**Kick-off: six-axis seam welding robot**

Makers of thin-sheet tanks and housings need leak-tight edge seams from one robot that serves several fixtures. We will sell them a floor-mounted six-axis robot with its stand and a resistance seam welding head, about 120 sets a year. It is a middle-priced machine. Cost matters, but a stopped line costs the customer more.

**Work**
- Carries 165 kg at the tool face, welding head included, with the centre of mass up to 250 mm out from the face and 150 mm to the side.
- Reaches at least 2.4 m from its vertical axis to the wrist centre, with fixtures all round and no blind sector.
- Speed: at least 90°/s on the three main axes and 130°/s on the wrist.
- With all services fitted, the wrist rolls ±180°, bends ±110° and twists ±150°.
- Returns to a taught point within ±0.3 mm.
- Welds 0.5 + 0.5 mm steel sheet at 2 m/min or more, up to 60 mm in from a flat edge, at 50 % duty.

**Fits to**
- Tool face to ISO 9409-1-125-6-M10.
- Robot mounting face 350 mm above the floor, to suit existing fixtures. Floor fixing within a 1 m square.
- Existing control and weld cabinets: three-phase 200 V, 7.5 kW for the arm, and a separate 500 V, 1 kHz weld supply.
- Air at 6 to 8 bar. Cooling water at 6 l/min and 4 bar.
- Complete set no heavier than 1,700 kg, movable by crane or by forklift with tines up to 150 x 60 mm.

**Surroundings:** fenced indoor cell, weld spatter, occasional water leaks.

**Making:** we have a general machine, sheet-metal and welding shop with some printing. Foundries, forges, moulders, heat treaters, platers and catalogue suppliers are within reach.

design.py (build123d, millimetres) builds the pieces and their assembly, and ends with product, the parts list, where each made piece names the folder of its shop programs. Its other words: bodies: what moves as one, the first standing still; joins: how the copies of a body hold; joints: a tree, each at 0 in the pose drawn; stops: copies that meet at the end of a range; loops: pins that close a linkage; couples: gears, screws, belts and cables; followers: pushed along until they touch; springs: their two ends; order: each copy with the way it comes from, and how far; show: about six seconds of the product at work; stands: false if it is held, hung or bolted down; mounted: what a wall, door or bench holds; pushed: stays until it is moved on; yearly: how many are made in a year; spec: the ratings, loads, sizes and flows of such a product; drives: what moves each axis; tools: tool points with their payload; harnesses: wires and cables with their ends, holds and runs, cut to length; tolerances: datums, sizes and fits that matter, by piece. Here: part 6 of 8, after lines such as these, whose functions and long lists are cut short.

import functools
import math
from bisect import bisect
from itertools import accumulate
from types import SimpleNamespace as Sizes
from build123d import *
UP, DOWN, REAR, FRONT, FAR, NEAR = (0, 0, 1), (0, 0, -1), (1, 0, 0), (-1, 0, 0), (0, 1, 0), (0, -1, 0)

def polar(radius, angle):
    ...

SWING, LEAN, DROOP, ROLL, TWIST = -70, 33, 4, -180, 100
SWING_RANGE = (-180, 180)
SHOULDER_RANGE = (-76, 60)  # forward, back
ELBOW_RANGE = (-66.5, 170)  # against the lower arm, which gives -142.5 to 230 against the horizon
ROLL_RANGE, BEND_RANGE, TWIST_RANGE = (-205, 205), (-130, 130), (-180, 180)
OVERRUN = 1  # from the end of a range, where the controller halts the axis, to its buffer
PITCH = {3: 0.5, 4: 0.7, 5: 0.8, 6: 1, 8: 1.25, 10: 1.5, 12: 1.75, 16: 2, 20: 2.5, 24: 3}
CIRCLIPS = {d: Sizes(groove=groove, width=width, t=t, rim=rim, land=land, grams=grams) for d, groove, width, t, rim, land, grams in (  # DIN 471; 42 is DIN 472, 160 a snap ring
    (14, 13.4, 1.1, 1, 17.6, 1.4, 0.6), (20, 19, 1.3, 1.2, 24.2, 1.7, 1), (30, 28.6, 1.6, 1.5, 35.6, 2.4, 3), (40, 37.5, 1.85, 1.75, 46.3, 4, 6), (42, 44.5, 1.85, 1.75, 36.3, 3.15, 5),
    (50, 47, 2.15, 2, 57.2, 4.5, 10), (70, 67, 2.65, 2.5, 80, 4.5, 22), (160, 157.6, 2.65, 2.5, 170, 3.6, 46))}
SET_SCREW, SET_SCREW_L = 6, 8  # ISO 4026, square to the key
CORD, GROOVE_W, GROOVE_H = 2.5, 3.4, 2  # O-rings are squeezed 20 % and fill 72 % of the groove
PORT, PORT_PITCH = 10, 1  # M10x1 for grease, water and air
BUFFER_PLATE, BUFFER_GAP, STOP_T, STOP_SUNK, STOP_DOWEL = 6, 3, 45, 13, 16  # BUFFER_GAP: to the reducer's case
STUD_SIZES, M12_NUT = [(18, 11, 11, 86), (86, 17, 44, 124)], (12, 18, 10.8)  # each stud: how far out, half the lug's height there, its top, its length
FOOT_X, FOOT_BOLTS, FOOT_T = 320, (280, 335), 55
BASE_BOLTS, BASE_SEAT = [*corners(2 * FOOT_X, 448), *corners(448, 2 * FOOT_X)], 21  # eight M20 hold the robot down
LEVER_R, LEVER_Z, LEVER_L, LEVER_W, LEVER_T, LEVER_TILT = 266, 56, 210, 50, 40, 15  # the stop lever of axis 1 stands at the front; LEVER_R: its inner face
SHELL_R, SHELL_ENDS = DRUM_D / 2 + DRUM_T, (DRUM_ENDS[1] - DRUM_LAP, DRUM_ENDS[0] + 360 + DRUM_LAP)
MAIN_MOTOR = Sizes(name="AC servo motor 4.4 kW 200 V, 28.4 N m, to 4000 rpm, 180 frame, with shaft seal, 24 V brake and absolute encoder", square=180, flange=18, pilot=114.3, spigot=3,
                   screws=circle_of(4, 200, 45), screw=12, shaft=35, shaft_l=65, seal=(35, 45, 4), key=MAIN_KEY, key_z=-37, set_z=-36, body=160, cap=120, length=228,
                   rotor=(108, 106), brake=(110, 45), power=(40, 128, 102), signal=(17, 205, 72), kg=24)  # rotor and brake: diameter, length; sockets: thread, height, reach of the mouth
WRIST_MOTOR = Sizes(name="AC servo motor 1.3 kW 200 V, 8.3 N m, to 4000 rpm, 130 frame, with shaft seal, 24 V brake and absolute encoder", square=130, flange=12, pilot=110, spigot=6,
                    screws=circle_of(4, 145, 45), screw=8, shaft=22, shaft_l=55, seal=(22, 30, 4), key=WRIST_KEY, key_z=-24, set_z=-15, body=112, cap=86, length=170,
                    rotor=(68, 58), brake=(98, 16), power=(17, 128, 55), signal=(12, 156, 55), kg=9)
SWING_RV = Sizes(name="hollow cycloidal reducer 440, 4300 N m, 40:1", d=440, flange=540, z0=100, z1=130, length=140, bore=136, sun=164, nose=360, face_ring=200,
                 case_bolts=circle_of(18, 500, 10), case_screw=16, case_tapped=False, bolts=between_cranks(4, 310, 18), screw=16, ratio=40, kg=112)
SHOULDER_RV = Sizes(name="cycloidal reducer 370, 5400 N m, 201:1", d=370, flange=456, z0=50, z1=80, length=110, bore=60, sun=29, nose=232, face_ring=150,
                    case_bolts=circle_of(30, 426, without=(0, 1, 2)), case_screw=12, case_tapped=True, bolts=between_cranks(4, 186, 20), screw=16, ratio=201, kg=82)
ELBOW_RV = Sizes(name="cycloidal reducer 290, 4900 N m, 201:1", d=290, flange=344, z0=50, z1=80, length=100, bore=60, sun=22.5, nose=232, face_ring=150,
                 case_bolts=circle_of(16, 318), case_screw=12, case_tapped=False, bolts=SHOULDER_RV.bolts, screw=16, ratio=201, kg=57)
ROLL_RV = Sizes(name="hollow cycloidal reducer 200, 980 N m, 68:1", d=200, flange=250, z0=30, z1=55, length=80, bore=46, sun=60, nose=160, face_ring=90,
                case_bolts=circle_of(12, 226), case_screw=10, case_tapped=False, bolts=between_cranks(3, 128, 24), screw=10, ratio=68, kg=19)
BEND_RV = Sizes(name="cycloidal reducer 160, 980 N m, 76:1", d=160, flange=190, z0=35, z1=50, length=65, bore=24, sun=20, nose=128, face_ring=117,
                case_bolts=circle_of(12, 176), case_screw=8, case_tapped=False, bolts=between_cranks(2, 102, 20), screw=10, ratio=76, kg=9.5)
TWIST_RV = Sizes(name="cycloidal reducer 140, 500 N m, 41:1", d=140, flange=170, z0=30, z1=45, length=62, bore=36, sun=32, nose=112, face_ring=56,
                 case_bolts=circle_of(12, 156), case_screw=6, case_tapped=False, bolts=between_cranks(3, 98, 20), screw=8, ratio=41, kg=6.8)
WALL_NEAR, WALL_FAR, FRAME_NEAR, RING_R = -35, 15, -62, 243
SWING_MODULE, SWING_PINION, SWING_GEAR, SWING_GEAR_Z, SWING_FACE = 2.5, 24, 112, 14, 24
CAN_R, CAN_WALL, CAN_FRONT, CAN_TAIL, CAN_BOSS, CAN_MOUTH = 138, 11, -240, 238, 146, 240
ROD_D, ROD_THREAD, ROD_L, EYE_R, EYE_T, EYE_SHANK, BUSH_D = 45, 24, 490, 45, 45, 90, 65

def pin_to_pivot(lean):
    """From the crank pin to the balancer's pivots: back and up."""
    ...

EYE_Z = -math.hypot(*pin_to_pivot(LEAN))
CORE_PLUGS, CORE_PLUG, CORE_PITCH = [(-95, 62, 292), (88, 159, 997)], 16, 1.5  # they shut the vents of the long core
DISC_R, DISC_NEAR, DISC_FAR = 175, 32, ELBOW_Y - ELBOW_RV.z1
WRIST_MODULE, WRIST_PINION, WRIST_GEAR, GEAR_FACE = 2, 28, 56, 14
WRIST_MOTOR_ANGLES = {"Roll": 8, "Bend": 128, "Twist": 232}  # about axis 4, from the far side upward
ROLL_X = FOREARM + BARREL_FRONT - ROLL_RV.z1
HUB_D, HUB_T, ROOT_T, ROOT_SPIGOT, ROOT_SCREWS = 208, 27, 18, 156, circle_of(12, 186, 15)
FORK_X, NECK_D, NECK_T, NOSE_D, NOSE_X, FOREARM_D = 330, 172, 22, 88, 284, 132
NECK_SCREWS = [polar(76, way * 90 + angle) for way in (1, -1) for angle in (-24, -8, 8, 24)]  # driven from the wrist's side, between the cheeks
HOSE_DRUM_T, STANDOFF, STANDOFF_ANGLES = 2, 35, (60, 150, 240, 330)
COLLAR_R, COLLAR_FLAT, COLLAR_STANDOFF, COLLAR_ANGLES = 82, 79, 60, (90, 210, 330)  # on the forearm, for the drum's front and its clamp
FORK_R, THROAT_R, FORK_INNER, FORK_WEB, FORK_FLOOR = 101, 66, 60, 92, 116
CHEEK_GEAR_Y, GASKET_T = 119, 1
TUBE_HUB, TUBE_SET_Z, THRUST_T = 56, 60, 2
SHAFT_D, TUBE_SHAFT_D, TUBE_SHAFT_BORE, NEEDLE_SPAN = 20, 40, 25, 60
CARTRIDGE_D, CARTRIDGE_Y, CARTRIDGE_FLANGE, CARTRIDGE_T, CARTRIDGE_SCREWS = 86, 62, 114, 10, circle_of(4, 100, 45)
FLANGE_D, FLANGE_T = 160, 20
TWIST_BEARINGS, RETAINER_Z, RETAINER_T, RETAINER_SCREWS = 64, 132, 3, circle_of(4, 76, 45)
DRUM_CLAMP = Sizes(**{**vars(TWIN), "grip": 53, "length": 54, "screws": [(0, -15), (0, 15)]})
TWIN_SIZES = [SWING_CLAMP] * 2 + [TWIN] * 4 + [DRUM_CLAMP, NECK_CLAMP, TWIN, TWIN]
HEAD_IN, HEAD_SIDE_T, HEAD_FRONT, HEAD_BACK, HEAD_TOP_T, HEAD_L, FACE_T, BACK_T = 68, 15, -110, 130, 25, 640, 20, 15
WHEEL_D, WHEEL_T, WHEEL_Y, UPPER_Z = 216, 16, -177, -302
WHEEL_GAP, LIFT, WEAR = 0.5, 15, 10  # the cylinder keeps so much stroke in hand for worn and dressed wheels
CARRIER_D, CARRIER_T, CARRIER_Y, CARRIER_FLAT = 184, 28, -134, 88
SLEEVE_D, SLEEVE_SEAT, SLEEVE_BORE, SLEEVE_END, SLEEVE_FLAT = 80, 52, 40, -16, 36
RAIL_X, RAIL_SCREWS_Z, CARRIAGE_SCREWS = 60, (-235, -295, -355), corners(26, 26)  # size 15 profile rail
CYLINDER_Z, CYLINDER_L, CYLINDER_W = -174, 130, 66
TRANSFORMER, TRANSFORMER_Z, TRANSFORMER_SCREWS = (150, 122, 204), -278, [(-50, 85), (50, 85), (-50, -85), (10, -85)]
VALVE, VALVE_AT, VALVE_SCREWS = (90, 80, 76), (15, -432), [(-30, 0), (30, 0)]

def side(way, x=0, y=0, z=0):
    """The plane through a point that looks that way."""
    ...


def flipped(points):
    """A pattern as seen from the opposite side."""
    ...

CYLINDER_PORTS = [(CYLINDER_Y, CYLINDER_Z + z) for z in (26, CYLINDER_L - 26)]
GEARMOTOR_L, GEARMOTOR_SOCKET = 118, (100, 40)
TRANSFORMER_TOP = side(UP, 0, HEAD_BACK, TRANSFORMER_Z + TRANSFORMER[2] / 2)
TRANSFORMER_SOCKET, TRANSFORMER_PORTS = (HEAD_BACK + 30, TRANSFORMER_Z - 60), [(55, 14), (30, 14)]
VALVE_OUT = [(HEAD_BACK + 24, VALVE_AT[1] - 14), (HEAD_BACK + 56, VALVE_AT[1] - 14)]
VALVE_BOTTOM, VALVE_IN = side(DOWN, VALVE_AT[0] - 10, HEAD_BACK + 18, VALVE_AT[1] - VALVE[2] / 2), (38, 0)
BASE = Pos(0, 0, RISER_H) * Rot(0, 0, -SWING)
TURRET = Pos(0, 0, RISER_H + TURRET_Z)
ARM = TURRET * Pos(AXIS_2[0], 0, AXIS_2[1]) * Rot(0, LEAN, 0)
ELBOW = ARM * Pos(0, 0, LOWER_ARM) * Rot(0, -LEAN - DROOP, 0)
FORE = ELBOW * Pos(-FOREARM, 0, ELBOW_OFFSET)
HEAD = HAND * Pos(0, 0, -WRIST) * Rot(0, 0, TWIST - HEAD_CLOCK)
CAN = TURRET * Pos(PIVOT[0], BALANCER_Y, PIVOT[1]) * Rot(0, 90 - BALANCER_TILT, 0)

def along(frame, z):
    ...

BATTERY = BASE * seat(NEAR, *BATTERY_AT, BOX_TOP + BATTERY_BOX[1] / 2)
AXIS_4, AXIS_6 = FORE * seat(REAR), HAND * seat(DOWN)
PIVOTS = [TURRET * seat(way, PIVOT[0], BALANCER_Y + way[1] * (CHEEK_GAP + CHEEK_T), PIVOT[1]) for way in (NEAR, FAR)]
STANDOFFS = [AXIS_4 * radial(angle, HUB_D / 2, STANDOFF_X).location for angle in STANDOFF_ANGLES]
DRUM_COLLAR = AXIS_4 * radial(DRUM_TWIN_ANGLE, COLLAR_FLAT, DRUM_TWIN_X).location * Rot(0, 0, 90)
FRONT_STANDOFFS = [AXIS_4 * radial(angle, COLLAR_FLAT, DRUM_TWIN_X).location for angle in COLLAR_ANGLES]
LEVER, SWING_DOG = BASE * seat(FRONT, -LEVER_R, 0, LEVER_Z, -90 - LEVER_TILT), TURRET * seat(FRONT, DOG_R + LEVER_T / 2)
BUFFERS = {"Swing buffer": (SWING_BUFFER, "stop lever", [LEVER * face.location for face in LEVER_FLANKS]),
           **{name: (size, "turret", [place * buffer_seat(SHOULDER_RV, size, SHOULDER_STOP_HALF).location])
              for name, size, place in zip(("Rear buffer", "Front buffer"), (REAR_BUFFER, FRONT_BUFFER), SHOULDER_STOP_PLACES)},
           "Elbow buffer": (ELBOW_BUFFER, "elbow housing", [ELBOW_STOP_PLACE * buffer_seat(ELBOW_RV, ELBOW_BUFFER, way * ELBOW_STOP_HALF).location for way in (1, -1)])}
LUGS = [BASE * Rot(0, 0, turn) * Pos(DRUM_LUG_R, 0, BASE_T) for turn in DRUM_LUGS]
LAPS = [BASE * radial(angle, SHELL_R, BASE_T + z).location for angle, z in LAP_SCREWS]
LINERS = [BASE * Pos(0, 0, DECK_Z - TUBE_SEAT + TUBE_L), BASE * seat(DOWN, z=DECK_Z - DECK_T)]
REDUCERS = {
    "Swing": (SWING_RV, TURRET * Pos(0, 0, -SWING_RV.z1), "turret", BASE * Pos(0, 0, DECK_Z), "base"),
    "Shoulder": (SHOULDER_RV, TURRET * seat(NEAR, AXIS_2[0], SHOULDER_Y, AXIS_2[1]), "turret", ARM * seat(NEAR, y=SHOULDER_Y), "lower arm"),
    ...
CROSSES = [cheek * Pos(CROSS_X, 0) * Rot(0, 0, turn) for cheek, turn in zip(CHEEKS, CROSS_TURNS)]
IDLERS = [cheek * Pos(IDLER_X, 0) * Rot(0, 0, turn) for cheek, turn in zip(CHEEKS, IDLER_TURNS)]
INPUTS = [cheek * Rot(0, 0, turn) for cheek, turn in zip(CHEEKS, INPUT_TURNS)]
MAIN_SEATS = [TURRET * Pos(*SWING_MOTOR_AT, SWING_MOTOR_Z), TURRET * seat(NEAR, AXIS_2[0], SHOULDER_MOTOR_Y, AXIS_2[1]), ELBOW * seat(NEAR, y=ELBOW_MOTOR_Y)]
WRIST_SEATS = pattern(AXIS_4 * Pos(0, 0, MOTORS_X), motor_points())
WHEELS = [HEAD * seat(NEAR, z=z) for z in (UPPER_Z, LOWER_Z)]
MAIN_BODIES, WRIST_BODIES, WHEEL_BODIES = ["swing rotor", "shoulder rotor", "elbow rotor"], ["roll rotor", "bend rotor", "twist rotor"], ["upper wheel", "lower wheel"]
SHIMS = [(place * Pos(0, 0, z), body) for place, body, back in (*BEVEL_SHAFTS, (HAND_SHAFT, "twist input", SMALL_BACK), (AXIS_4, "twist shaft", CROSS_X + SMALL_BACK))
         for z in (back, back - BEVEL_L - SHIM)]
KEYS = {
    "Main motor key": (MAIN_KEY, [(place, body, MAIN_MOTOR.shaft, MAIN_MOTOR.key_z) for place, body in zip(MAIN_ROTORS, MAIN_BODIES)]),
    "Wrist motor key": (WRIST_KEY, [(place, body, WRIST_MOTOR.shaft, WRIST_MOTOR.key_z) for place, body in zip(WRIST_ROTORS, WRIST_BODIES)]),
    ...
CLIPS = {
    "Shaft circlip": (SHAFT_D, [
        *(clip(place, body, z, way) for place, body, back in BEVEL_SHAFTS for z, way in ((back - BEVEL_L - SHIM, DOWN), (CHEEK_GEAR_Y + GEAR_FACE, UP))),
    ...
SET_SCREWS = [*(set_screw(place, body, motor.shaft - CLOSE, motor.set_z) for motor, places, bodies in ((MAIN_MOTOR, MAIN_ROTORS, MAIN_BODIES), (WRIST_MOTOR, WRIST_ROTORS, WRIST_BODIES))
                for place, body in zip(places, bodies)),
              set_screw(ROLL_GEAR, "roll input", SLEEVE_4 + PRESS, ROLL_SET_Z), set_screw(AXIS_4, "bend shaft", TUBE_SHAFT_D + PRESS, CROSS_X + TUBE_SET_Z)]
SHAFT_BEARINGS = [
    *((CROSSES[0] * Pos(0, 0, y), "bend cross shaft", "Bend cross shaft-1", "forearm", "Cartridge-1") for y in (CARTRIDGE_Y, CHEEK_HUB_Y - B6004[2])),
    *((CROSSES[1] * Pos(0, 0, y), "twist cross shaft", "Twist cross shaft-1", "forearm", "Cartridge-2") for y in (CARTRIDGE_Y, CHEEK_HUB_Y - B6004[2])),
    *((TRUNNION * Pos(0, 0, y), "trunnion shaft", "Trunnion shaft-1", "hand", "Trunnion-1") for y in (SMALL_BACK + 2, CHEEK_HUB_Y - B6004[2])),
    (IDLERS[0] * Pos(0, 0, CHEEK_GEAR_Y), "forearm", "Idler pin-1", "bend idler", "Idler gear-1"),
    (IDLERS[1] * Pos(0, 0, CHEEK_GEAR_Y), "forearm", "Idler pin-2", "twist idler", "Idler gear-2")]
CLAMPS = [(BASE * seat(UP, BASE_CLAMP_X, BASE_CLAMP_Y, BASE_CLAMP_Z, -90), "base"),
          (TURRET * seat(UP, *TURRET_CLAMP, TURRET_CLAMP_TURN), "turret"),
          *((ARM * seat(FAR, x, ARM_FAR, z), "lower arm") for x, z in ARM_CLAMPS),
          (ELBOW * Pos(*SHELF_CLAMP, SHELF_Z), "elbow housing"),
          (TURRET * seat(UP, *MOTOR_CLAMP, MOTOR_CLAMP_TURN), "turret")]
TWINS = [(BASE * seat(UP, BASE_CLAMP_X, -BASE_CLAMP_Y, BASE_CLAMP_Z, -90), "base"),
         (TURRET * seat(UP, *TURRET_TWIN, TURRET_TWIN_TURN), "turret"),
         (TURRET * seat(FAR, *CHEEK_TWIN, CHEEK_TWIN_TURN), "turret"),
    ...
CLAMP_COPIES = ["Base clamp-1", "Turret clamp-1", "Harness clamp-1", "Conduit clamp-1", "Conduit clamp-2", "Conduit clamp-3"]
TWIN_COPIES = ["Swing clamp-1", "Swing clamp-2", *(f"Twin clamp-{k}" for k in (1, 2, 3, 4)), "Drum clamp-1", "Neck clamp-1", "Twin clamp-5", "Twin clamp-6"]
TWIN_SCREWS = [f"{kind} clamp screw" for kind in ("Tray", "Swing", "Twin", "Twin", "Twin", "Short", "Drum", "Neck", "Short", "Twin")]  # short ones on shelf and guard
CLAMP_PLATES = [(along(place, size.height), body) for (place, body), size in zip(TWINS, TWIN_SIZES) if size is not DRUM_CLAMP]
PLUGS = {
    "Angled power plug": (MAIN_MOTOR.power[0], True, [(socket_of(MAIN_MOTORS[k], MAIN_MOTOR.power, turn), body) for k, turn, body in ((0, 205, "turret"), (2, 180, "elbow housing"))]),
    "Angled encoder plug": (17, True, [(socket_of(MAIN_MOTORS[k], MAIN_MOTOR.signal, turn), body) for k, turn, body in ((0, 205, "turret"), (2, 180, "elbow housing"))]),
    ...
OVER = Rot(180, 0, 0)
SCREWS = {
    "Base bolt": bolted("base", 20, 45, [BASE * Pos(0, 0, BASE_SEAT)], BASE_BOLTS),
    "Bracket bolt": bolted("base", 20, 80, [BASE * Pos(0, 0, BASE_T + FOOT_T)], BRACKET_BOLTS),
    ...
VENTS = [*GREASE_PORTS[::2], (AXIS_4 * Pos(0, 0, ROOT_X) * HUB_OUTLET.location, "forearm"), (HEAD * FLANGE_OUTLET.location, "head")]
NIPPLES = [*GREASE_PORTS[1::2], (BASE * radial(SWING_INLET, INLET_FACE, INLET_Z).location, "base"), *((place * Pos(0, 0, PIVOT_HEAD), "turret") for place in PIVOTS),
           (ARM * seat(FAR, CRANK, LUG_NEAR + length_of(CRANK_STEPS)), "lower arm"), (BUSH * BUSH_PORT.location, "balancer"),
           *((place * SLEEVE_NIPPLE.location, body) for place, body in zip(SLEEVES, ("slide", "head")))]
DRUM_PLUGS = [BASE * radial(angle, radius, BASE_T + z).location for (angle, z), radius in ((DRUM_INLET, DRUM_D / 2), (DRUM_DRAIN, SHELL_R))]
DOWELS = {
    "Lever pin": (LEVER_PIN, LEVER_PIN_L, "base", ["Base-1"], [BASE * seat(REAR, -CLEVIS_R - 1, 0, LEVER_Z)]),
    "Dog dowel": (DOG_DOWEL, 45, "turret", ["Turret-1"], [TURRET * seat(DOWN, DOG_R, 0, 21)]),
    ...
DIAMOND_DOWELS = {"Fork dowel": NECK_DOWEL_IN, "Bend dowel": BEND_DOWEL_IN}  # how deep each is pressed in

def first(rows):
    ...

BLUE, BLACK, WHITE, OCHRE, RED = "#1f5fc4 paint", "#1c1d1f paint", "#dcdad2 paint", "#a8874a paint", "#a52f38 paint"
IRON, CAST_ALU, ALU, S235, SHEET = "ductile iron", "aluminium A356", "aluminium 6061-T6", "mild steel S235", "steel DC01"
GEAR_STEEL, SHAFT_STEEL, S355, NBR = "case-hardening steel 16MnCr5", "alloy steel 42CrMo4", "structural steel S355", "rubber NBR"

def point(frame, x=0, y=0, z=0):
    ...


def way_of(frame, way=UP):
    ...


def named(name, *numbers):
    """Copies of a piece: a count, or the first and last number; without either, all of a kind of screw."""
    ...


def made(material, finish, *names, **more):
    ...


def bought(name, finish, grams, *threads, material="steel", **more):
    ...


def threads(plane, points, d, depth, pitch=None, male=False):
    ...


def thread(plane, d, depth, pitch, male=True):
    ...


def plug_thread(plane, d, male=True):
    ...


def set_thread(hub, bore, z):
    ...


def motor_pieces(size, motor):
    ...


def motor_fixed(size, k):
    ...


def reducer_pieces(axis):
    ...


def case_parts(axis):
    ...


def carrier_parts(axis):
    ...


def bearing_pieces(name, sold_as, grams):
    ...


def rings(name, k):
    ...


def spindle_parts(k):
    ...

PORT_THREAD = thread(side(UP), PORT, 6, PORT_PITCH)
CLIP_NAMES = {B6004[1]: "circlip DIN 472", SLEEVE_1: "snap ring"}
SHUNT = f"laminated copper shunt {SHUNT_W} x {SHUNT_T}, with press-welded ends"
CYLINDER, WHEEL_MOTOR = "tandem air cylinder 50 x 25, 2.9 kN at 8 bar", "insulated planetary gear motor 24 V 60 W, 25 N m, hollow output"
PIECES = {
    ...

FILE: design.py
    **made("PA12", "grey plastic", "Battery box", "Tube liner"),
    **made("aluminium 5052-H32", BLACK, "Hose drum"),
    **made(NBR, "black rubber", "Fork gasket"),
    **made("FR4", "green plastic", "Battery board"),
    **made(GEAR_STEEL, "steel", "Centre gear", "Swing pinion", "Roll gear", "Bend gear", "Twist gear", "Roll pinion", "Bend pinion", "Twist pinion", "Cheek gear", "Idler gear",
           "Crank pin"),
    **made(GEAR_STEEL, BLUE, "Pivot pin"),
    **made(SHAFT_STEEL, "steel", "Bend shaft", "Twist shaft", "Bend cross shaft", "Twist cross shaft", "Trunnion shaft", "Hand shaft", "Idler pin", "Gear spacer"),
    **made(SHAFT_STEEL, "chrome", "Balancer rod", threads=[thread(side(UP, z=-6), ROD_THREAD, 26, 3), thread(side(UP, z=ROD_L + 65), ROD_THREAD, 25, 3)]),
    **made("steel C45", "blackened steel", "Cartridge", "Trunnion", "Tool flange", "Forearm hub", "Centring ring", "Eye cap"),
    **made("spring steel", "blackened steel", "Outer spring", "Inner spring"),
    **made("phosphor bronze", "bronze", "Balancer bush"),
    **made("phosphor bronze", "silver", "Current sleeve"),
    **made(ALU, "aluminium", "Head top plate", "Head face plate", "Head back plate"),
    **made(ALU, "#8791ad paint", "Head side plate"),
    **made("aluminium 5052-H32", "aluminium", "Head foot"),
    **made("aluminium 5052-H32", "#8496ad paint", "Head hatch"),
    **made(ALU, RED, "Wheel carrier", "Carrier block"),
    **made("phenolic laminate", "#7a2c28 plastic", "Insulating bush", "Bus support"),
    **made("acetal (POM)", "white plastic", "Spindle bush"),
    **made("copper", "copper", "Upper bus", "Lower bus", "Cooling block"),
    **made("copper", "copper", "Seam wheel"), **made("copper", "silver", "Wheel shaft"),
    **made("brass C360", "nickel", "Water manifold"),
    **motor_pieces("Main", MAIN_MOTOR), **motor_pieces("Wrist", WRIST_MOTOR),
    **{name: entry for axis in REDUCERS for name, entry in reducer_pieces(axis).items()},
    **{name: {"bought": f"ISO4762 M{kind.d}x{kind.length}", "finish": "zinc steel" if name in ("Rim screw", "Bracket bolt") else "blackened steel"} for name, kind in SCREWS.items()},
    **{name: bought(f"M{d} {'angled' if angled else 'straight'} keyed plug, {name.lower()}", "nickel", 0.2 * d * d, plug_thread(side(UP), d, False)) for name, (d, angled, _) in PLUGS.items()},
    "Shaft bearing inner ring": {"bought": "BEARING 6004"}, "Shaft bearing outer ring": {"bought": "BEARING 6004"},
    **bearing_pieces("Tube bearing", "ball bearing 6908-2RS 40x62x12", 110),
    **bearing_pieces("Support bearing", "ball bearing 6014-2RS 70x110x20", 600),
    **bearing_pieces("Hand bearing", "ball bearing 6206 30x62x16", 200),
    **bearing_pieces("Pinion bearing", "ball bearing 6010-2RS 50x80x16", 260),
    "Tube bevel gear": bought("hardened and ground stock mitre gear m2.5 z32, bore 40", "steel", 440, set_thread(TUBE_HUB, TUBE_SHAFT_D, TUBE_SET_Z)),
    "Cross bevel gear": bought("hardened and ground stock mitre gear m2.5 z32, bore 20", "steel", 470),
    "Small bevel gear": bought("hardened and ground stock mitre gear m2.5 z20, bore 20", "steel", 160),
    "Needle bearing": bought("drawn cup needle bearing HK2016", "steel", 18),
    "Pivot bearing": bought("sealed needle bearing RNA 4907-2RS 42x55x20", "steel", 110),
    "Eye bearing": bought("needle bearing NK 50/35", "steel", 240),
    "Tube seal": bought("shaft seal 130x160x12", "black rubber", 160, material=NBR),
    "Shaft seal": bought("shaft seal 45x55x4", "black rubber", 7, material=NBR), "Trunnion seal": bought("shaft seal 65x110x12", "black rubber", 90, material=NBR),
    "Eye seal": bought("sealing ring G 50x58x4", "black rubber", 5, material=NBR), "Sleeve seal": bought("sealing ring G 40x47x4, FKM", "black rubber", 3, material="rubber FKM"),
    "Rod wiper": bought("metal-cased wiper 45x55x7", "black rubber", 12, material=NBR),
    **{name: bought(f"polyurethane buffer {size.width}x{size.height}x{size.length}, 60 Shore D, on a steel plate", "black rubber",
                    size.width * size.height * (0.0012 * size.length + 0.0066 * BUFFER_PLATE), material="TPU") for name, (size, _, _) in BUFFERS.items()},
    "Base dowel": bought("locating pin DIN 6321 B 16x22", "steel", 42), "Diamond pin": bought("locating pin DIN 6321 C 16x22", "steel", 30),
    "Shell nut": bought("weld nut DIN 929 M5", "steel", 1, thread(side(UP, z=4), 5, 4, PITCH[5], False)),
    "Drum washer": bought("toothed washer DIN 6798 A 8.4", "zinc steel", 1), "Bond washer": bought("toothed washer DIN 6798 A 6.4", "zinc steel", 0.4),
    "Bevel shim": bought("shim ring DIN 988 20x28x0.5", "steel", 1), "Tube shim": bought("shim ring 40x47x0.5", "steel", 2),
    "Drum plug": bought("blind grommet 30", "black rubber", 3, material=NBR),
    "Insulating washer": bought("insulating shoulder washer M5 x 18", "black plastic", 1, material="PA6"),
    "Wheel thrust washer": bought("phenolic thrust washer 30x47x2", "#7a2c28 plastic", 3, material="phenolic laminate"),
    **{name: {"bought": f"ISO2338 {d}x{length}"} if d < STOP_DOWEL else bought(f"hardened pull dowel ISO 8735 {d}x{length}", "steel", 0.006 * d * d * length)
       for name, (d, length, *_) in DOWELS.items() if name not in DIAMOND_DOWELS},
    **{name: bought(f"hardened diamond dowel {d}x{length}", "steel", 0.005 * d * d * length) for name, (d, length, *_) in DOWELS.items() if name in DIAMOND_DOWELS},
    **{name: bought(f"parallel key DIN 6885 {key.form} {key.w}x{key.h}x{key.length}", "steel", 0.007 * key.w * key.h * key.length) for name, (key, _) in KEYS.items()},
    **{name: bought(f"{CLIP_NAMES.get(d, 'circlip DIN 471')} {d}x{CIRCLIPS[d].t}", "blackened steel", CIRCLIPS[d].grams, material="spring steel", flexible=True)
       for name, (d, _) in CLIPS.items()},
    "Bearing spring": bought("wave washer for a 62 bearing, 3 high when free", "blackened steel", 4, material="spring steel"),  # drawn flat, at its fitted height
    "Thrust washer": bought("sintered bronze thrust washer 20x36x2", "bronze", 10, material="bronze"),
    "Set screw": {"bought": f"ISO4026 M{SET_SCREW}x{SET_SCREW_L}"}, "Keeper screw": {"bought": "ISO4026 M10x25"},
    "Nose O-ring": {"bought": f"ORING {NOSE_D - 2 * GROOVE_H}x{CORD}", "material": NBR}, "Wheel O-ring": {"bought": f"ORING {SLEEVE_BORE - 2 * GROOVE_H}x{CORD}", "material": "rubber FKM"},
    "Sleeve O-ring": {"bought": f"ORING {SLEEVE_BORE - 0.5}x{CORD}", "material": "rubber FKM"},
    "Earth washer": {"bought": "ISO7089 M8"}, "Fork washer": {"bought": "ISO7089 M10"},
    "Anchor stud": {"bought": "ROD M24x46", "finish": "blackened steel"},  # a bonded anchor, drawn only down to the floor
    "Anchor nut": {"bought": "ISO4032 M24", "finish": "blackened steel"}, "Rod nut": {"bought": "ISO4032 M24"}, "Battery box nut": {"bought": "ISO4032 M5"},
    "Board screw": {"bought": "TAPPING 2.9x8"}, "Drum cover screw": {"bought": "TAPPING 2.9x8"}, "Lid screw": {"bought": "TAPPING 2.9x9.5"},
    **{name: bought(f"hexagon standoff M6x{length}, male and female", "zinc steel", 0.63 * length, thread(side(UP), 6, 10, 1), thread(side(UP, z=length), 6, 14, 1, False))
       for name, length in (("Standoff", STANDOFF), ("Front standoff", COLLAR_STANDOFF))},
    **{name: {"bought": f"ROD M12x{length}", "finish": "blackened steel"} for name, (*_, length) in zip(("Inner earth stud", "Outer earth stud"), STUD_SIZES)},
    "Earth nut": {"bought": "ISO4032 M12", "finish": "blackened steel"},
    # Socket 1 has three modules of 4 x 40 A for motors 1 to 3, and three of 8 x 16 A for motors 4 to 6 and the brakes; socket 2 has three of 8 for the encoders
    "Robot socket": bought("heavy-duty bulkhead socket, size 24B, with frame for six modules, 500 V", "grey paint", 380, material="aluminium"),
    "Weld socket": bought("M40 panel socket 630 V 70 A", "nickel", 260, thread(side(UP), 40, 12, 1.5)),
    "Weld socket nut": bought("lock nut M40x1.5", "nickel", 25, thread(side(UP, z=6), 40, 6, 1.5, False)),
    "Control socket": bought("M23 panel socket 12-pole", "nickel", 70, thread(side(UP), 23, 12, 1)),
    "Control socket nut": bought("lock nut M23x1", "nickel", 8, thread(side(UP, z=5), 23, 5, 1, False)),
    "Bulkhead union": bought("bulkhead union M14x1 for hose 12 x 9", "nickel", 22, thread(side(UP), 14, 14, 1), material="brass"),
    "Bulkhead nut": bought("lock nut M14x1", "nickel", 3, thread(side(UP, z=4), 14, 4, 1, False), material="brass"),
    "Grease nipple": bought("grease nipple DIN 71412 M10x1", "zinc steel", 9, PORT_THREAD),
    "Vent plug": bought("screw plug M10x1, taken out while greasing", "zinc steel", 8, PORT_THREAD),
    "Core plug": bought("screw plug M16x1.5", "zinc steel", 22, thread(side(UP), CORE_PLUG, 8, CORE_PITCH)),
    "Gallery plug": bought("screw plug M10x1", "brass", 8, PORT_THREAD, material="brass"),
    "Straight fitting": bought("push-in fitting 12, M10x1", "nickel", 24, PORT_THREAD, material="brass"),
    "Base clamp": bought("cable clamp 28, two shells with rubber insert", "black plastic", 75, material="PA6"),
    "Turret clamp": bought("cable clamp 21, two shells with rubber insert", "black plastic", 80, material="PA6"),
    "Harness clamp": bought("cable clamp 27, two shells with rubber insert", "black plastic", 75, material="PA6"),
    "Conduit clamp": bought("clamp 34 for corrugated conduit or sleeve, two shells", "black plastic", 70, material="PA6"),
    "Swing clamp": bought("twin hose clamp, two shells with rubber inserts 18 and 26", "black plastic", 60, material="PA6"),
    "Twin clamp": bought("twin hose clamp, two shells with rubber inserts 45", "black plastic", 95, material="PA6"),
    "Neck clamp": bought("twin hose clamp, two shells with rubber inserts 45 and 26", "black plastic", 130, material="PA6"),
    "Drum clamp": bought("long twin hose clamp, two shells with rubber inserts 45", "black plastic", 170, material="PA6"),
    "Guide rail": bought("profile rail size 15, 150 long", "steel", 220),
    "Guide carriage": bought("ball carriage for profile rail size 15", "steel", 180, *threads(side(UP, z=HEAD_FRONT - CARRIER_Y), CARRIAGE_SCREWS, 4, 8)),
    "Cylinder barrel": bought(CYLINDER, RED, 950, *threads(side(FRONT, -CYLINDER_W / 2), flipped(CYLINDER_PORTS), PORT, 8, PORT_PITCH), material="aluminium"),
    "Cylinder piston": bought(CYLINDER, "steel", 480, thread(side(UP, z=UPPER_Z + CARRIER_FLAT), 12, 20, 1.75)),
    "Shunt bus half": bought(SHUNT, "copper", 1140, material="copper"), "Shunt sleeve half": bought(SHUNT, "copper", 1940, material="copper"),
    "Contact band": bought("silvered louvre contact band 14 wide, for a 40 shaft, 2 kA", "silver", 3, material="copper", flexible=True),
    "Tongue screw": {"bought": "ISO7380 M6x20", "finish": "blackened steel"}, "Shunt nut": {"bought": "ISO4032 M8"},
    "Joint washer": bought("conical spring washer DIN 6796 6", "blackened steel", 1), "Shunt washer": bought("conical spring washer DIN 6796 8", "blackened steel", 3),
    "Wheel motor": bought(WHEEL_MOTOR, BLACK, 1500, thread(side(REAR, GEARMOTOR_SOCKET[1], 0, GEARMOTOR_SOCKET[0]), 12, 8, 1)),
    "Wheel motor output": bought(WHEEL_MOTOR, "steel", 110),
    "Transformer": bought("MFDC welding transformer 500 V 1 kHz, 45 kVA at 50 % duty, 8 kA, water-cooled, with thermal switch", "#a9a2a0 paint", 19000,
                          plug_thread(side(REAR, TRANSFORMER[0] / 2 + 10, *TRANSFORMER_SOCKET), 40), *threads(side(NEAR, 0, HEAD_BACK, TRANSFORMER_Z), TRANSFORMER_SCREWS, 8, 18),
                          *threads(TRANSFORMER_TOP, TRANSFORMER_PORTS, PORT, 10, PORT_PITCH)),
    "Air valve": bought("5/2 solenoid valve 24 V 2 W with regulator", "#7f8798 paint", 900, thread(VALVE_BOTTOM.offset(12), 12, 8, 1),
                        *threads(side(NEAR, VALVE_AT[0], HEAD_BACK, VALVE_AT[1]), VALVE_SCREWS, 8, 18), *threads(VALVE_BOTTOM, [VALVE_IN], PORT, 10, PORT_PITCH),
                        *threads(side(FRONT, VALVE_AT[0] - VALVE[0] / 2), flipped(VALVE_OUT), PORT, 10, PORT_PITCH), material="aluminium")}

BODIES = {
    "base": [],
    "turret": ["Turret-1", "Rim ring-1", "Index block-1", "Tube seal-1", "Pinion bearing outer ring-1", "Swing dog-1", *named("Shoulder stop", 2),
               *named("Pivot pin", 2), *motor_fixed("Main", 1), *motor_fixed("Main", 2)],
    "stop lever": ["Stop lever-1"],
    "swing input": ["Swing reducer input-1", "Centre gear-1"],
    "swing rotor": ["Main motor rotor-1", "Swing pinion-1", "Pinion bearing inner ring-1"],
    "lower arm": ["Lower arm-1", "Crank pin-1", "Keeper screw-1", *named("Core plug", 2), *named("Hub cover", 2)],
    "shoulder rotor": ["Main motor rotor-2", "Shoulder reducer input-1"],
    "balancer": ["Balancer housing-1", "Balancer end plate-1", "Balancer bush-1", "Rod wiper-1", "Balancer cap-1", "Outer spring-1", "Inner spring-1", *named("Pivot bearing", 2)],
    "balancer rod": ["Balancer rod-1", "Spring seat-1", "Rod nut-1", "Rod eye-1", "Eye bearing-1", "Eye cap-1", *named("Eye seal", 2)],
    "elbow housing": ["Elbow housing-1", "Cable shelf-1", "Elbow stop-1", *motor_fixed("Main", 3), *(name for k in (1, 2, 3) for name in motor_fixed("Wrist", k))],
    "elbow rotor": ["Main motor rotor-3", "Elbow reducer input-1"],
    "forearm": ["Forearm hub-1", "Forearm-1", "Nose retainer-1", "Nose O-ring-1", "Hose drum-1", "Drum clamp-1", "Neck clamp-1", "Clamp spacer-1", "Wrist fork-1", "Support bearing outer ring-1",
                "Bearing spring-1", "Trunnion seal-1", *named("Standoff", 4), *named("Front standoff", 3), *named("Fork washer", len(NECK_SCREWS)),
                *(copy for name in ("Fork gasket", "Fork cover", "Cartridge", "Idler pin", "Gear spacer", "Tube bearing outer ring", "Shaft seal", "Clamp pillar") for copy in named(name, 2))],
    "roll input": ["Roll reducer input-1", "Roll gear-1"],
    "roll rotor": ["Wrist motor rotor-1", "Roll pinion-1"],
    "hand": ["Bend housing-1", "Trunnion-1", "Support bearing inner ring-1", "Bearing retainer-1", "Hose guard-1", *named("Hand bearing outer ring", 2)],
    "bend input": ["Bend reducer input-1", "Cheek gear-3"],
    "bend idler": ["Idler gear-1"],
    "bend cross shaft": ["Bend cross shaft-1", "Cross bevel gear-1", "Cheek gear-1"],
    "bend shaft": ["Bend shaft-1", "Bend gear-1", "Tube bevel gear-1", "Tube shim-1", *named("Tube bearing inner ring", 2), *named("Needle bearing", 3)],
    "bend rotor": ["Wrist motor rotor-2", "Bend pinion-1"],
    "head": ["Tool flange-1", "Centring ring-1", "Head top plate-1", "Head face plate-1", "Head back plate-1", *named("Head side plate", 2), "Head hatch-1",
             "Head foot-1", *named("Guide rail", 2), "Cylinder barrel-1", "Carrier block-1", *spindle_parts(2), "Transformer-1",
             "Air valve-1", "Upper bus-1", "Lower bus-1", *named("Cooling block", 2), "Water manifold-1", "Gallery plug-1", "Shunt bus half-1",
             *named("Straight fitting", 19), *named("Bus support", 2), *named("Tongue screw", 8), *named("Joint washer", 12), *named("Shunt washer", 2), *named("Shunt nut", 2)],
    "twist input": ["Twist reducer input-1", "Hand shaft-1", "Small bevel gear-4", *named("Hand bearing inner ring", 2)],
    "trunnion shaft": ["Trunnion shaft-1", "Small bevel gear-3", "Cheek gear-4"],
    "twist idler": ["Idler gear-2"],
    "twist cross shaft": ["Twist cross shaft-1", "Small bevel gear-2", "Cheek gear-2"],
    "twist shaft": ["Twist shaft-1", "Twist gear-1", "Small bevel gear-1", *named("Thrust washer", 2)],
    "twist rotor": ["Wrist motor rotor-3", "Twist pinion-1"],
    "slide": [*named("Guide carriage", 2), "Cylinder piston-1", *spindle_parts(1), "Shunt sleeve half-1", *named("Joint washer", 13, 16), *named("Straight fitting", 20, 21)],
    **{body: [f"Wheel shaft-{k}", f"Seam wheel-{k}", f"Wheel motor output-{k}", f"Wheel O-ring-{k}", f"Wheel thrust washer-{k}"] for k, body in enumerate(WHEEL_BODIES, 1)}}


def enrol(name, bodies):
    for k, body in enumerate(bodies, 1):
        BODIES[body].append(f"{name}-{k}")


for axis_name, (_, _, case_body, _, carrier_body) in REDUCERS.items():
    BODIES[case_body] += case_parts(axis_name)
    BODIES[carrier_body] += carrier_parts(axis_name)

for piece_name, rows in {**{name: kind.seats for name, kind in SCREWS.items()}, **{name: kind[2] for name, kind in PLUGS.items()},
                         **{name: seats for name, (_, seats) in (KEYS | CLIPS).items()}, "Set screw": SET_SCREWS,
                         "Turret clamp": CLAMPS[1:2], "Harness clamp": CLAMPS[2:3], "Conduit clamp": CLAMPS[3:], "Swing clamp": TWINS[:2], "Twin clamp": TWINS[2:6] + TWINS[8:], "Clamp plate": CLAMP_PLATES,
                         "Bevel shim": SHIMS, "Grease nipple": NIPPLES, "Vent plug": VENTS, "Shaft bearing inner ring": SHAFT_BEARINGS}.items():
    enrol(piece_name, [row[1] for row in rows])
enrol("Shaft bearing outer ring", [row[3] for row in SHAFT_BEARINGS])
for piece_name, (_, _, dowel_body, hosts, _) in DOWELS.items():
    enrol(piece_name, [dowel_body] * len(hosts))
for piece_name, (_, buffer_body, seats) in BUFFERS.items():
    enrol(piece_name, [buffer_body] * len(seats))

# MAG fillet welds on the riser, the drum and the connector box
WELDS = [*((plate, wall) for plate in ("Floor plate-1", "Top plate-1") for wall in named("Riser wall", 2)), named("Riser wall", 2), ("Top plate-1", "Earthing lug-1"),
         *(("Base drum-1", other) for other in (*named("Drum lug", len(LUGS)), *named("Shell nut", len(LAPS)), "Connector hood-1")), ("Connector hood-1", "Connector frame-1"), ("Connector panel-1", "Clamp tray-1")]
# Bushes and dowels stay in by their fit. The other fits only centre: keys take the torque, and shoulders, circlips, set screws or covers the thrust
PRESSED = [
    ("Balancer bush-1", "Balancer end plate-1"), ("Base dowel-1", "Top plate-1"), ("Diamond pin-1", "Top plate-1"), *zip(named("Drum plug", 2), ("Base drum-1", "Drum shell-1")),
    *((liner, "Cable tube-1") for liner in named("Tube liner", 2)), *zip(named("Spindle bush", 2), named("Current sleeve", 2)),
    *zip(named("Shaft seal", 2), ("Forearm-1", "Forearm hub-1")), *zip(named("Eye seal", 2), ("Rod eye-1", "Eye cap-1")), *zip(named("Sleeve seal", 2), named("Current sleeve", 2)),
    ("Trunnion seal-1", "Wrist fork-1"), ("Rod wiper-1", "Balancer bush-1"), ("Pinion bearing inner ring-1", "Swing pinion-1"),
    ("Cable tube-1", "Base-1"), ("Tube seal-1", "Turret-1"), ("Centre gear-1", "Swing reducer input-1"), ("Roll gear-1", "Roll reducer input-1"),
    ("Eye bearing-1", "Rod eye-1"), *((copy, "Balancer housing-1") for copy in named("Pivot bearing", 2)),
    *((copy, "Bend shaft-1") for copy in ("Bend gear-1", "Tube bevel gear-1", *named("Tube bearing inner ring", 2), *named("Needle bearing", 3))), ("Twist gear-1", "Twist shaft-1"),
    *zip(named("Small bevel gear", 4), ("Twist shaft-1", "Twist cross shaft-1", "Trunnion shaft-1", "Hand shaft-1")), ("Cross bevel gear-1", "Bend cross shaft-1"),
    *zip(named("Cheek gear", 4), ("Bend cross shaft-1", "Twist cross shaft-1", "Bend reducer input-1", "Trunnion shaft-1")),
    *((pin, "Wrist fork-1") for pin in named("Idler pin", 2)),
    *(pair for k, row in enumerate(SHAFT_BEARINGS, 1) for pair in zip(rings("Shaft bearing", k), row[2::2])),
    *zip(rings("Support bearing", 1), ("Trunnion-1", "Wrist fork-1")), *((copy, "Hand shaft-1") for copy in (*named("Hand bearing inner ring", 2), "Twist reducer input-1")),
    *((f"{name}-{k}", host) for name, (_, _, _, hosts, _) in DOWELS.items() for k, host in enumerate(hosts, 1))]


def hinge(name, on, frame, way=UP, moves=None, travel=None, drawn=0):
    joint = {"name": name, "type": "hinge", "on": on, "moves": moves or name, "at": point(frame), "axis": way_of(frame, way)}
    return {**joint, "range": [end - drawn for end in travel]} if travel else joint


ROD_TRAVEL = [-EYE_Z - math.hypot(*pin_to_pivot(lean)) for lean in (SHOULDER_RANGE[0] - OVERRUN, 0)]
JOINTS = [
    hinge("swing", "base", TURRET, UP, "turret", SWING_RANGE, SWING),
    hinge("shoulder", "turret", ARM * Pos(0, WALL_FAR, 0), FAR, "lower arm", SHOULDER_RANGE, LEAN),
    hinge("elbow", "lower arm", ELBOW * Pos(0, DISC_FAR, 0), FAR, "elbow housing", ELBOW_RANGE, -LEAN - DROOP),
    hinge("roll", "elbow housing", along(AXIS_4, ROLL_X), UP, "forearm", ROLL_RANGE, ROLL),
    hinge("bend", "forearm", FORE, FAR, "hand", BEND_RANGE, DROOP - 90),
    hinge("twist", "hand", along(HEAD, FLANGE_T), UP, "head", TWIST_RANGE, TWIST),
    hinge("balancer", "turret", CAN, FAR),
    hinge("stop lever", "base", along(LEVER, LEVER_T / 2), travel=(-LEVER_TILT, LEVER_TILT), drawn=-LEVER_TILT),
    {"name": "balancer rod", "type": "slide", "on": "balancer", "moves": "balancer rod", "at": point(CAN, z=CAN_FRONT), "axis": way_of(CAN), "range": ROD_TRAVEL},
    hinge("swing input", "base", TURRET), hinge("swing rotor", "turret", MAIN_SEATS[0]),
    hinge("shoulder rotor", "turret", MAIN_SEATS[1]), hinge("elbow rotor", "elbow housing", MAIN_SEATS[2]),
    hinge("roll input", "forearm", along(AXIS_4, ROLL_X + ROLL_RV.length)),
    *(hinge(f"{axis.lower()} rotor", "elbow housing", place) for axis, place in zip(WRIST_MOTOR_ANGLES, WRIST_SEATS)),
    hinge("bend input", "hand", along(INPUTS[0], FORK_FLOOR)), hinge("trunnion shaft", "hand", along(INPUTS[1], FORK_FLOOR)),
    *(hinge(f"{axis} idler", "forearm", along(place, CHEEK_GEAR_Y)) for axis, place in zip(("bend", "twist"), IDLERS)),
    *(hinge(f"{axis} cross shaft", "forearm", along(place, CARTRIDGE_Y)) for axis, place in zip(("bend", "twist"), CROSSES)),
    hinge("bend shaft", "forearm", along(AXIS_4, NOSE_X)), hinge("twist shaft", "forearm", along(AXIS_4, NOSE_X)),
    hinge("twist input", "hand", along(AXIS_6, TWIST_BEARINGS)),
    {"name": "lift", "type": "slide", "on": "head", "moves": "slide", "at": point(HEAD, 0, CARRIER_Y, UPPER_Z), "axis": way_of(HEAD), "range": [-WHEEL_GAP, LIFT]},
    hinge("upper wheel", "slide", along(WHEELS[0], -CARRIER_Y)), hinge("lower wheel", "head", along(WHEELS[1], -CARRIER_Y))]
STOPS = [{"joint": "lift", "at": -WHEEL_GAP, "between": named("Seam wheel", 2)},
         *({"joint": "stop lever", "at": at, "between": [buffer, "Base-1"]} for at, buffer in zip((0, 2 * LEVER_TILT), named("Swing buffer", 2))),
         *({"joint": joint, "at": end + way * OVERRUN - drawn, "between": ["Lower arm-1", buffer]}
           for joint, travel, drawn, pair in (("shoulder", SHOULDER_RANGE, LEAN, ("Front buffer-1", "Rear buffer-1")), ("elbow", ELBOW_RANGE, -LEAN - DROOP, named("Elbow buffer", 2)))
           for end, way, buffer in zip(travel, (-1, 1), pair))]


def geared(follows, drive, ratio, *between):
    return {"follows": follows, "drive": drive, "ratio": ratio, "between": list(between)}


def reduced(follows, axis, ratio, part="crank"):
    return {**geared(follows, axis.lower(), ratio, f"{axis} reducer input-1", f"{axis} reducer {part}-1"), "unit": True}


def against_case(reducer):
    """An input that runs in the carrier makes one turn more against the case for each turn of the axis."""
    return reducer.ratio / (reducer.ratio - 1)


# The wrist is coupled: the controller adds the turn of axis 4 to motors 5 and 6, and that of axis 5 to motor 6. Each couple names its own axis only
WRIST_STAGE, SWING_STAGE = WRIST_GEAR / WRIST_PINION, SWING_GEAR / SWING_PINION
COUPLES = [
    reduced("swing input", "Swing", 1 - SWING_RV.ratio, "case"), geared("swing rotor", "swing input", -SWING_STAGE * against_case(SWING_RV), "Swing pinion-1", "Centre gear-1"),
    reduced("shoulder rotor", "Shoulder", -SHOULDER_RV.ratio), reduced("elbow rotor", "Elbow", ELBOW_RV.ratio),
    reduced("roll input", "Roll", ROLL_RV.ratio - 1), geared("roll rotor", "roll input", -WRIST_STAGE * against_case(ROLL_RV), "Roll pinion-1", "Roll gear-1"),
    reduced("bend input", "Bend", 1 - BEND_RV.ratio), geared("bend idler", "bend input", -against_case(BEND_RV), "Idler gear-1", "Cheek gear-3"),
    geared("bend cross shaft", "bend idler", -1, "Cheek gear-1", "Idler gear-1"), geared("bend shaft", "bend cross shaft", -1, "Tube bevel gear-1", "Cross bevel gear-1"),
    geared("bend rotor", "bend shaft", -WRIST_STAGE, "Bend pinion-1", "Bend gear-1"),
    reduced("twist input", "Twist", -TWIST_RV.ratio), geared("trunnion shaft", "twist input", -1, "Small bevel gear-3", "Small bevel gear-4"),
    geared("twist idler", "trunnion shaft", -1, "Idler gear-2", "Cheek gear-4"), geared("twist cross shaft", "twist idler", -1, "Cheek gear-2", "Idler gear-2"),
    geared("twist shaft", "twist cross shaft", -1, "Small bevel gear-1", "Small bevel gear-2"), geared("twist rotor", "twist shaft", -WRIST_STAGE, "Twist pinion-1", "Twist gear-1")]


def servo(joint, size, k, rated, peak, speed, **more):
    return {"joint": joint, "by": [f"{size} motor stator-{k}", f"{size} motor rotor-{k}"], "rated": rated, "peak": peak, "speed": speed, "brake": True, **more}


# Ratios 187, 201, 201, 136, 152 and 82; the ratings are the motors' through these at 74 to 85 %, and within the reducers'.
# At full reach the balancer takes 4,600 N m off the shoulder. Motor 6 turns with the roll as well as with the bend
DRIVES = [
    servo("swing", "Main", 1, 4300, 10700, 110), servo("shoulder", "Main", 2, 4850, 12100, 110), servo("elbow", "Main", 3, 4850, 12100, 110),
    servo("roll", "Wrist", 1, 925, 2400, 175), servo("bend", "Wrist", 2, 960, 2400, 150, **{"with": "roll"}), servo("twist", "Wrist", 3, 500, 1250, 240, **{"with": "bend"}),
    {"joint": "lift", "by": ["Cylinder barrel-1", "Cylinder piston-1"], "rated": 2150, "peak": 2900, "speed": 100},
    *({"joint": joint, "by": [f"Wheel motor-{k}", f"Wheel motor output-{k}"], "rated": 25, "peak": 50, "speed": 90} for k, joint in ((1, "upper wheel"), (2, "lower wheel")))]


def put(names, frame=None, way=UP, travel=150):
    """A step of the order: these copies, or all screws of that name, come from that way of the frame."""
    step = {"put": (named(names) if names in SCREWS else [names]) if isinstance(names, str) else names}
    return {**step, "from": way_of(frame, way), "travel": travel} if frame is not None else step


def put_round(name, frame, *moves):
    """A step whose way has corners: its moves in the frame, from its place outward."""
    return {"put": [name], "path": [way_of(frame, move) for move in moves]}


def aside(name, steps, frame, way=UP, travel=500):
    """A group that is built on the bench and then put."""
    return [{"group": name, "steps": steps}, put("@" + name, frame, way, travel)]


def key_step(k, name="Key"):
    """The keys of the cheek gears slide in from the shaft's end."""
    return put(f"{name}-{k}", KEYS[name][1][k - 1][0], UP if name == "Key" and k in (2, 4, 6, 7) else REAR, 30)


def clip_step(k, name="Shaft circlip", travel=40):
    return put(f"{name}-{k}", CLIPS[name][1][k - 1][0], travel=travel)


def set_step(k):
    return put(f"Set screw-{k}", SET_SCREWS[k - 1][0], travel=15)


def reducer_unit(axis):
    """Reducers 2, 3 and 6 come with a loose input gear, which goes on its shaft first."""
    return [*case_parts(axis), *carrier_parts(axis), *[f"{axis} reducer input-1"] * (axis in ("Swing", "Roll", "Bend"))]


def motor_steps(size, k, place, pinion, *fitted):
    """Fitted: the steps that put something on the pinion first."""
    pinion = aside(f"pinion {k}", [put(pinion), *fitted], place, DOWN) if fitted else [put(pinion, place, DOWN)]
    steps = [put([*motor_fixed(size, k), f"{size} motor rotor-{k}"]), key_step(k, f"{size} motor key"), *pinion, set_step(k + 3 * (size == "Wrist"))]
    return aside(f"{size.lower()} motor {k}", steps, place)


def clamp_steps(*numbers):
    return [step for k in numbers for step in (put(CLAMP_COPIES[k - 1], CLAMPS[k - 1][0], travel=15), put(named("Clamp screw", 2 * k - 1, 2 * k), CLAMPS[k - 1][0], travel=65))]


def twin_steps(*numbers):
    steps = []
    for k in numbers:
        place, screw = TWINS[k - 1][0], TWIN_SCREWS[k - 1]
        pair, plate = TWIN_SCREWS[:k].count(screw), sum(size is not DRUM_CLAMP for size in TWIN_SIZES[:k])
        cover = [put(f"Clamp plate-{plate}", place, travel=15)] * (TWIN_SIZES[k - 1] is not DRUM_CLAMP)
        steps += [put(TWIN_COPIES[k - 1], place, travel=15), *cover, put(named(screw, 2 * pair - 1, 2 * pair), place, travel=SCREWS[screw].length)]
    return steps


def each_step(name, places, numbers=None, travel=40):
    return [put(f"{name}-{k}", places[k - 1], travel=travel) for k in numbers or range(1, len(places) + 1)]


def nipple_steps(*numbers):
    return each_step("Grease nipple", first(NIPPLES), numbers)


def vent_steps(*numbers):
    return each_step("Vent plug", first(VENTS), numbers)


def grease_steps(*numbers):
    return [*nipple_steps(*numbers), *vent_steps(*numbers)]


def buffer_steps(*numbers):
    """The buffers are counted through all their kinds."""
    seats = [(f"{name}-{k}", place) for name, (_, _, places) in BUFFERS.items() for k, place in enumerate(places, 1)]
    return [step for k in numbers for step in (put(*seats[k - 1], travel=30), put(named("Buffer screw", 2 * k - 1, 2 * k), seats[k - 1][1]))]


def flange_steps(name, frame, holes, up=45, out=3):
    """Screws round a link: each is brought in from the side, then along its hole."""
    return [put_round(f"{name}-{k}", frame, (0, 0, up), (out * x, out * y, 0)) for k, (x, y) in enumerate(holes, 1)]


def bevel_steps(k, housing, shaft, bevel, place):
    """A shaft with its bevel gear, in a housing with two bearings."""
    return [put(housing), put(rings("Shaft bearing", 2 * k - 1), place, DOWN), put(rings("Shaft bearing", 2 * k), place), put(shaft, place, DOWN),
            put(f"Bevel shim-{2 * k - 1}", place, DOWN), key_step(2 * k - 1), put(bevel, place, DOWN), put(f"Bevel shim-{2 * k}", place, DOWN), clip_step(2 * k - 1), key_step(2 * k)]


def wheel_steps(k, level):
    place, four = WHEELS[k - 1], (4 * k - 3, 4 * k)
    sleeve = [put(f"Current sleeve-{k}"), *(put(copy, place, UP, 90) for copy in named("Contact band", 3 * k - 2, 3 * k)),
              *(put(copy, place, DOWN, 80) for copy in named("Sleeve O-ring", *four)[::-1]), put(f"Spindle bush-{k}", place, DOWN), put(f"Sleeve seal-{k}", place), *nipple_steps(12 + k)]
    return [*sleeve, put(f"Insulating bush-{k}", place), put(f"Wheel carrier-{k}", place), put(named("Insulating washer", *four), place), put(f"{level} sleeve screw", place),
            *aside(f"wheel shaft {k}", [put(f"Wheel shaft-{k}"), put(f"Wheel O-ring-{k}", place, travel=20)], place, travel=200),
            put(f"Wheel thrust washer-{k}", place, DOWN), clip_step(k, "Wheel circlip"),
            key_step(k, "Wheel key"), put([f"Wheel motor-{k}", f"Wheel motor output-{k}"], place, DOWN), put(f"{level} drive screw", place, DOWN)]


ORDER = [
    # riser
    put("Floor plate-1"), put("Riser wall-1", BASE), put("Riser wall-2", BASE, travel=400), put("Top plate-1", BASE),
    put(named("Anchor stud", 4), BASE), put(named("Anchor nut", 4), BASE), put(["Base dowel-1", "Diamond pin-1"], BASE),
    put("Earthing lug-1", BASE, FRONT), put(["Inner earth stud-1", "Outer earth stud-1"], BASE, DOWN), put(named("Earth nut", 2), BASE, DOWN, 100), put("Earth nut-3", BASE),
    # axis 1
    *aside("swing unit", [
        put("Turret-1"), put("Tube seal-1", TURRET, DOWN), put("Rim ring-1", TURRET, DOWN), put("Rim screw", TURRET, travel=40),
        put("Dog dowel-1", TURRET, DOWN), put("Swing dog-1", TURRET, DOWN), put("Dog screw", TURRET, DOWN),
        put(named("Index dowel", 2), TURRET), put("Index block-1", TURRET), put("Index screw", TURRET),
        *aside("reducer 1", [put(reducer_unit("Swing")), key_step(1, "Centre key"), put("Centre gear-1", TURRET), clip_step(1, "Centre circlip")], TURRET, DOWN),
        put("Swing case screw", TURRET, DOWN),
        *aside("base", [
            put("Base-1"), put("Cable tube-1", BASE), put("Earth washer-1", BASE), put("Earth screw", BASE), *nipple_steps(8),
            *aside("stop lever", [put("Stop lever-1"), *buffer_steps(1, 2)], BASE), put("Lever pin-1", LEVER),
            *aside("drum", [
                put("Base drum-1"), put(named("Drum lug", len(LUGS)), BASE, DOWN), *each_step("Shell nut", [place * OVER for place in LAPS]),
                put("Connector hood-1", BASE, REAR), put("Connector frame-1", BASE, REAR),
                put("Battery box-1", BASE), put("Battery box screw", BASE), put(named("Battery box nut", 2), BASE, DOWN, 30), put("Battery board-1", BATTERY),
                put(named("Board screw", 4), BATTERY)], BASE),
            put(named("Drum washer", len(LUGS)), BASE), put("Drum screw", BASE)], BASE, DOWN),
        put("Swing carrier screw", BASE, DOWN, 250), put_round("Tube liner-1", TURRET, (0, 0, 117), (60, 200, 0), (0, 0, 600)), put("Tube liner-2", LINERS[1], travel=300),
        put("Drum shell-1", BASE, (*polar(1, sum(SHELL_ENDS) / 2), 0), 500), *each_step("Shell screw", LAPS), *each_step("Drum plug", DRUM_PLUGS),
        put("Drum cover-1", BASE, FRONT), put(named("Drum cover screw", 2), BASE, FRONT),
        *grease_steps(1, 2), put(named("Fork bracket", 4), BASE), put("Bracket bolt", BASE, travel=100)], BASE),
    *flange_steps("Base bolt", BASE, [(x, 0) if abs(x) == FOOT_X else (0, y) for x, y in BASE_BOLTS], 100, 2),
    # axis 2 and balancer
    put(reducer_unit("Shoulder"), TURRET, FAR, 500), put("Shoulder case screw", TURRET, NEAR), put(named("Shoulder dowel", 4), TURRET, FAR),
    *(step for k in (1, 2) for step in aside(f"shoulder stop {k}", [put(f"Shoulder stop-{k}"), *buffer_steps(2 + k)], TURRET, FAR, 150)), put("Shoulder stop screw", TURRET, FAR),
    *aside("lower arm", [put("Lower arm-1"), put(named("Core plug", 2), ARM, NEAR)], ARM, FAR),
    put("Shoulder carrier screw", ARM, FAR, 200),
    *motor_steps("Main", 1, MAIN_SEATS[0], "Swing pinion-1", put(rings("Pinion bearing", 1), TURRET), clip_step(1, "Pinion circlip", 100)),
    put("Swing motor screw", TURRET, travel=300),
    *motor_steps("Main", 2, MAIN_SEATS[1], "Shoulder reducer input-1"), put("Shoulder motor screw", TURRET, NEAR, 300),
    *aside("balancer", [
        put("Balancer housing-1"), put("Pivot bearing-1", CAN, NEAR), put("Pivot bearing-2", CAN, FAR),
        *aside("spring pack", [  # built and closed under a press; from then on the stop in the housing holds the springs
            put("Balancer end plate-1"), put("Balancer bush-1", CAN, DOWN), put("Rod wiper-1", CAN, DOWN), *nipple_steps(12), put("Balancer rod-1", CAN, DOWN, 600),
            put("Rod eye-1", CAN, DOWN), put("Eye bearing-1", CAN, FAR), put("Eye seal-1", CAN, NEAR),
            *aside("eye cap", [put("Eye cap-1"), put("Eye seal-2", CAN, NEAR)], CAN, FAR), put("Eye cap screw", CAN, FAR),
            put(["Inner spring-1", "Outer spring-1"], CAN, travel=500), put("Spring seat-1", CAN), put("Rod nut-1", CAN)], CAN, DOWN, 600),
        put("End plate screw", CAN, DOWN)], CAN, travel=800),
    put("Pivot pin-1", PIVOTS[0]), put(named("Pivot screw", 6), PIVOTS[0]), put("Pivot pin-2", PIVOTS[1]), put(named("Pivot screw", 7, 12), PIVOTS[1]),
    put("Crank pin-1", ARM, FAR, 300), put("Keeper screw-1", ARM, REAR, 40), *nipple_steps(9, 10, 11),  # the jack screws line the eye up for the pin, and come out again
    put("Balancer cap-1", CAN), put("Balancer cap screw", CAN),
    # axis 3
    *aside("elbow", [
        put("Elbow housing-1"), put(reducer_unit("Elbow"), ELBOW, FAR), put("Elbow case screw", ELBOW, FAR), *grease_steps(3, 4), put("Barrel screw", ELBOW),
        put(named("Elbow dowel", 2), ELBOW, FAR), *aside("elbow stop", [put("Elbow stop-1"), *buffer_steps(5, 6)], ELBOW, FAR), put("Elbow stop screw", ELBOW, FAR)], ELBOW, NEAR),
    put("Elbow carrier screw", ARM, FAR), put(named("Hub cover", 2), ARM, FAR), put("Hub cover screw", ARM, FAR),
    # axis 4 and the long shafts
    *aside("forearm drive", [
        put("Forearm hub-1"), put("Shaft seal-2", FORE, REAR), put(rings("Tube bearing", 1), FORE, REAR), put("Bearing spring-1", FORE, REAR),
        put(reducer_unit("Roll"), FORE, REAR), put("Roll carrier screw", FORE, FRONT), key_step(3, "Tube key"), put("Roll gear-1", FORE, REAR), set_step(7),
        *aside("long shafts", [put("Bend shaft-1"), put("Twist shaft-1", FORE, REAR, 900), put("Needle bearing-2", FORE, FRONT), put("Needle bearing-1", FORE, FRONT),
                               put("Needle bearing-3", FORE, REAR)], FORE, FRONT),
        clip_step(1, "Gear circlip"), key_step(2, "Tube key"), put("Bend gear-1", FORE, REAR), clip_step(2, "Gear circlip"),
        put("Thrust washer-2", FORE, REAR), key_step(10), put("Twist gear-1", FORE, REAR), clip_step(10)], FORE, FRONT),
    put("Roll case screw", FORE, FRONT), *vent_steps(8), put("Forearm-1", FORE, FRONT, 700), *flange_steps("Forearm screw", SCREWS["Forearm screw"].seats[0][0], ROOT_SCREWS),
    put("Shaft seal-1", FORE, FRONT), put(rings("Tube bearing", 2), FORE, FRONT), put("Fork dowel-1", FORE, FRONT),
    put("Nose O-ring-1", FORE, FRONT), put("Nose retainer-1", FORE, FRONT), put("Nose screw", FORE, FRONT), put("Thrust washer-1", FORE, FRONT),
    put(["Tube shim-1", "Bevel shim-9"], FORE, FRONT), key_step(9), key_step(1, "Tube key"), put("Tube bevel gear-1", FORE, FRONT), set_step(8),
    put("Small bevel gear-1", FORE, FRONT), put("Bevel shim-10", FORE, FRONT), clip_step(9),
    *each_step("Standoff", STANDOFFS), *each_step("Front standoff", FRONT_STANDOFFS), put("Hose drum-1", FORE, FRONT, 700),
    *each_step("Hose drum screw", STANDOFFS + FRONT_STANDOFFS), put(named("Clamp pillar", 2), DRUM_COLLAR),
    *(step for k, axis in enumerate(WRIST_MOTOR_ANGLES, 1)
      for step in (*motor_steps("Wrist", k, WRIST_SEATS[k - 1], f"{axis} pinion-1"), put(named("Wrist motor screw", 4 * k - 3, 4 * k), FORE, REAR, 400))),
    *motor_steps("Main", 3, MAIN_SEATS[2], "Elbow reducer input-1"), put("Elbow motor screw", ELBOW, NEAR, 300),
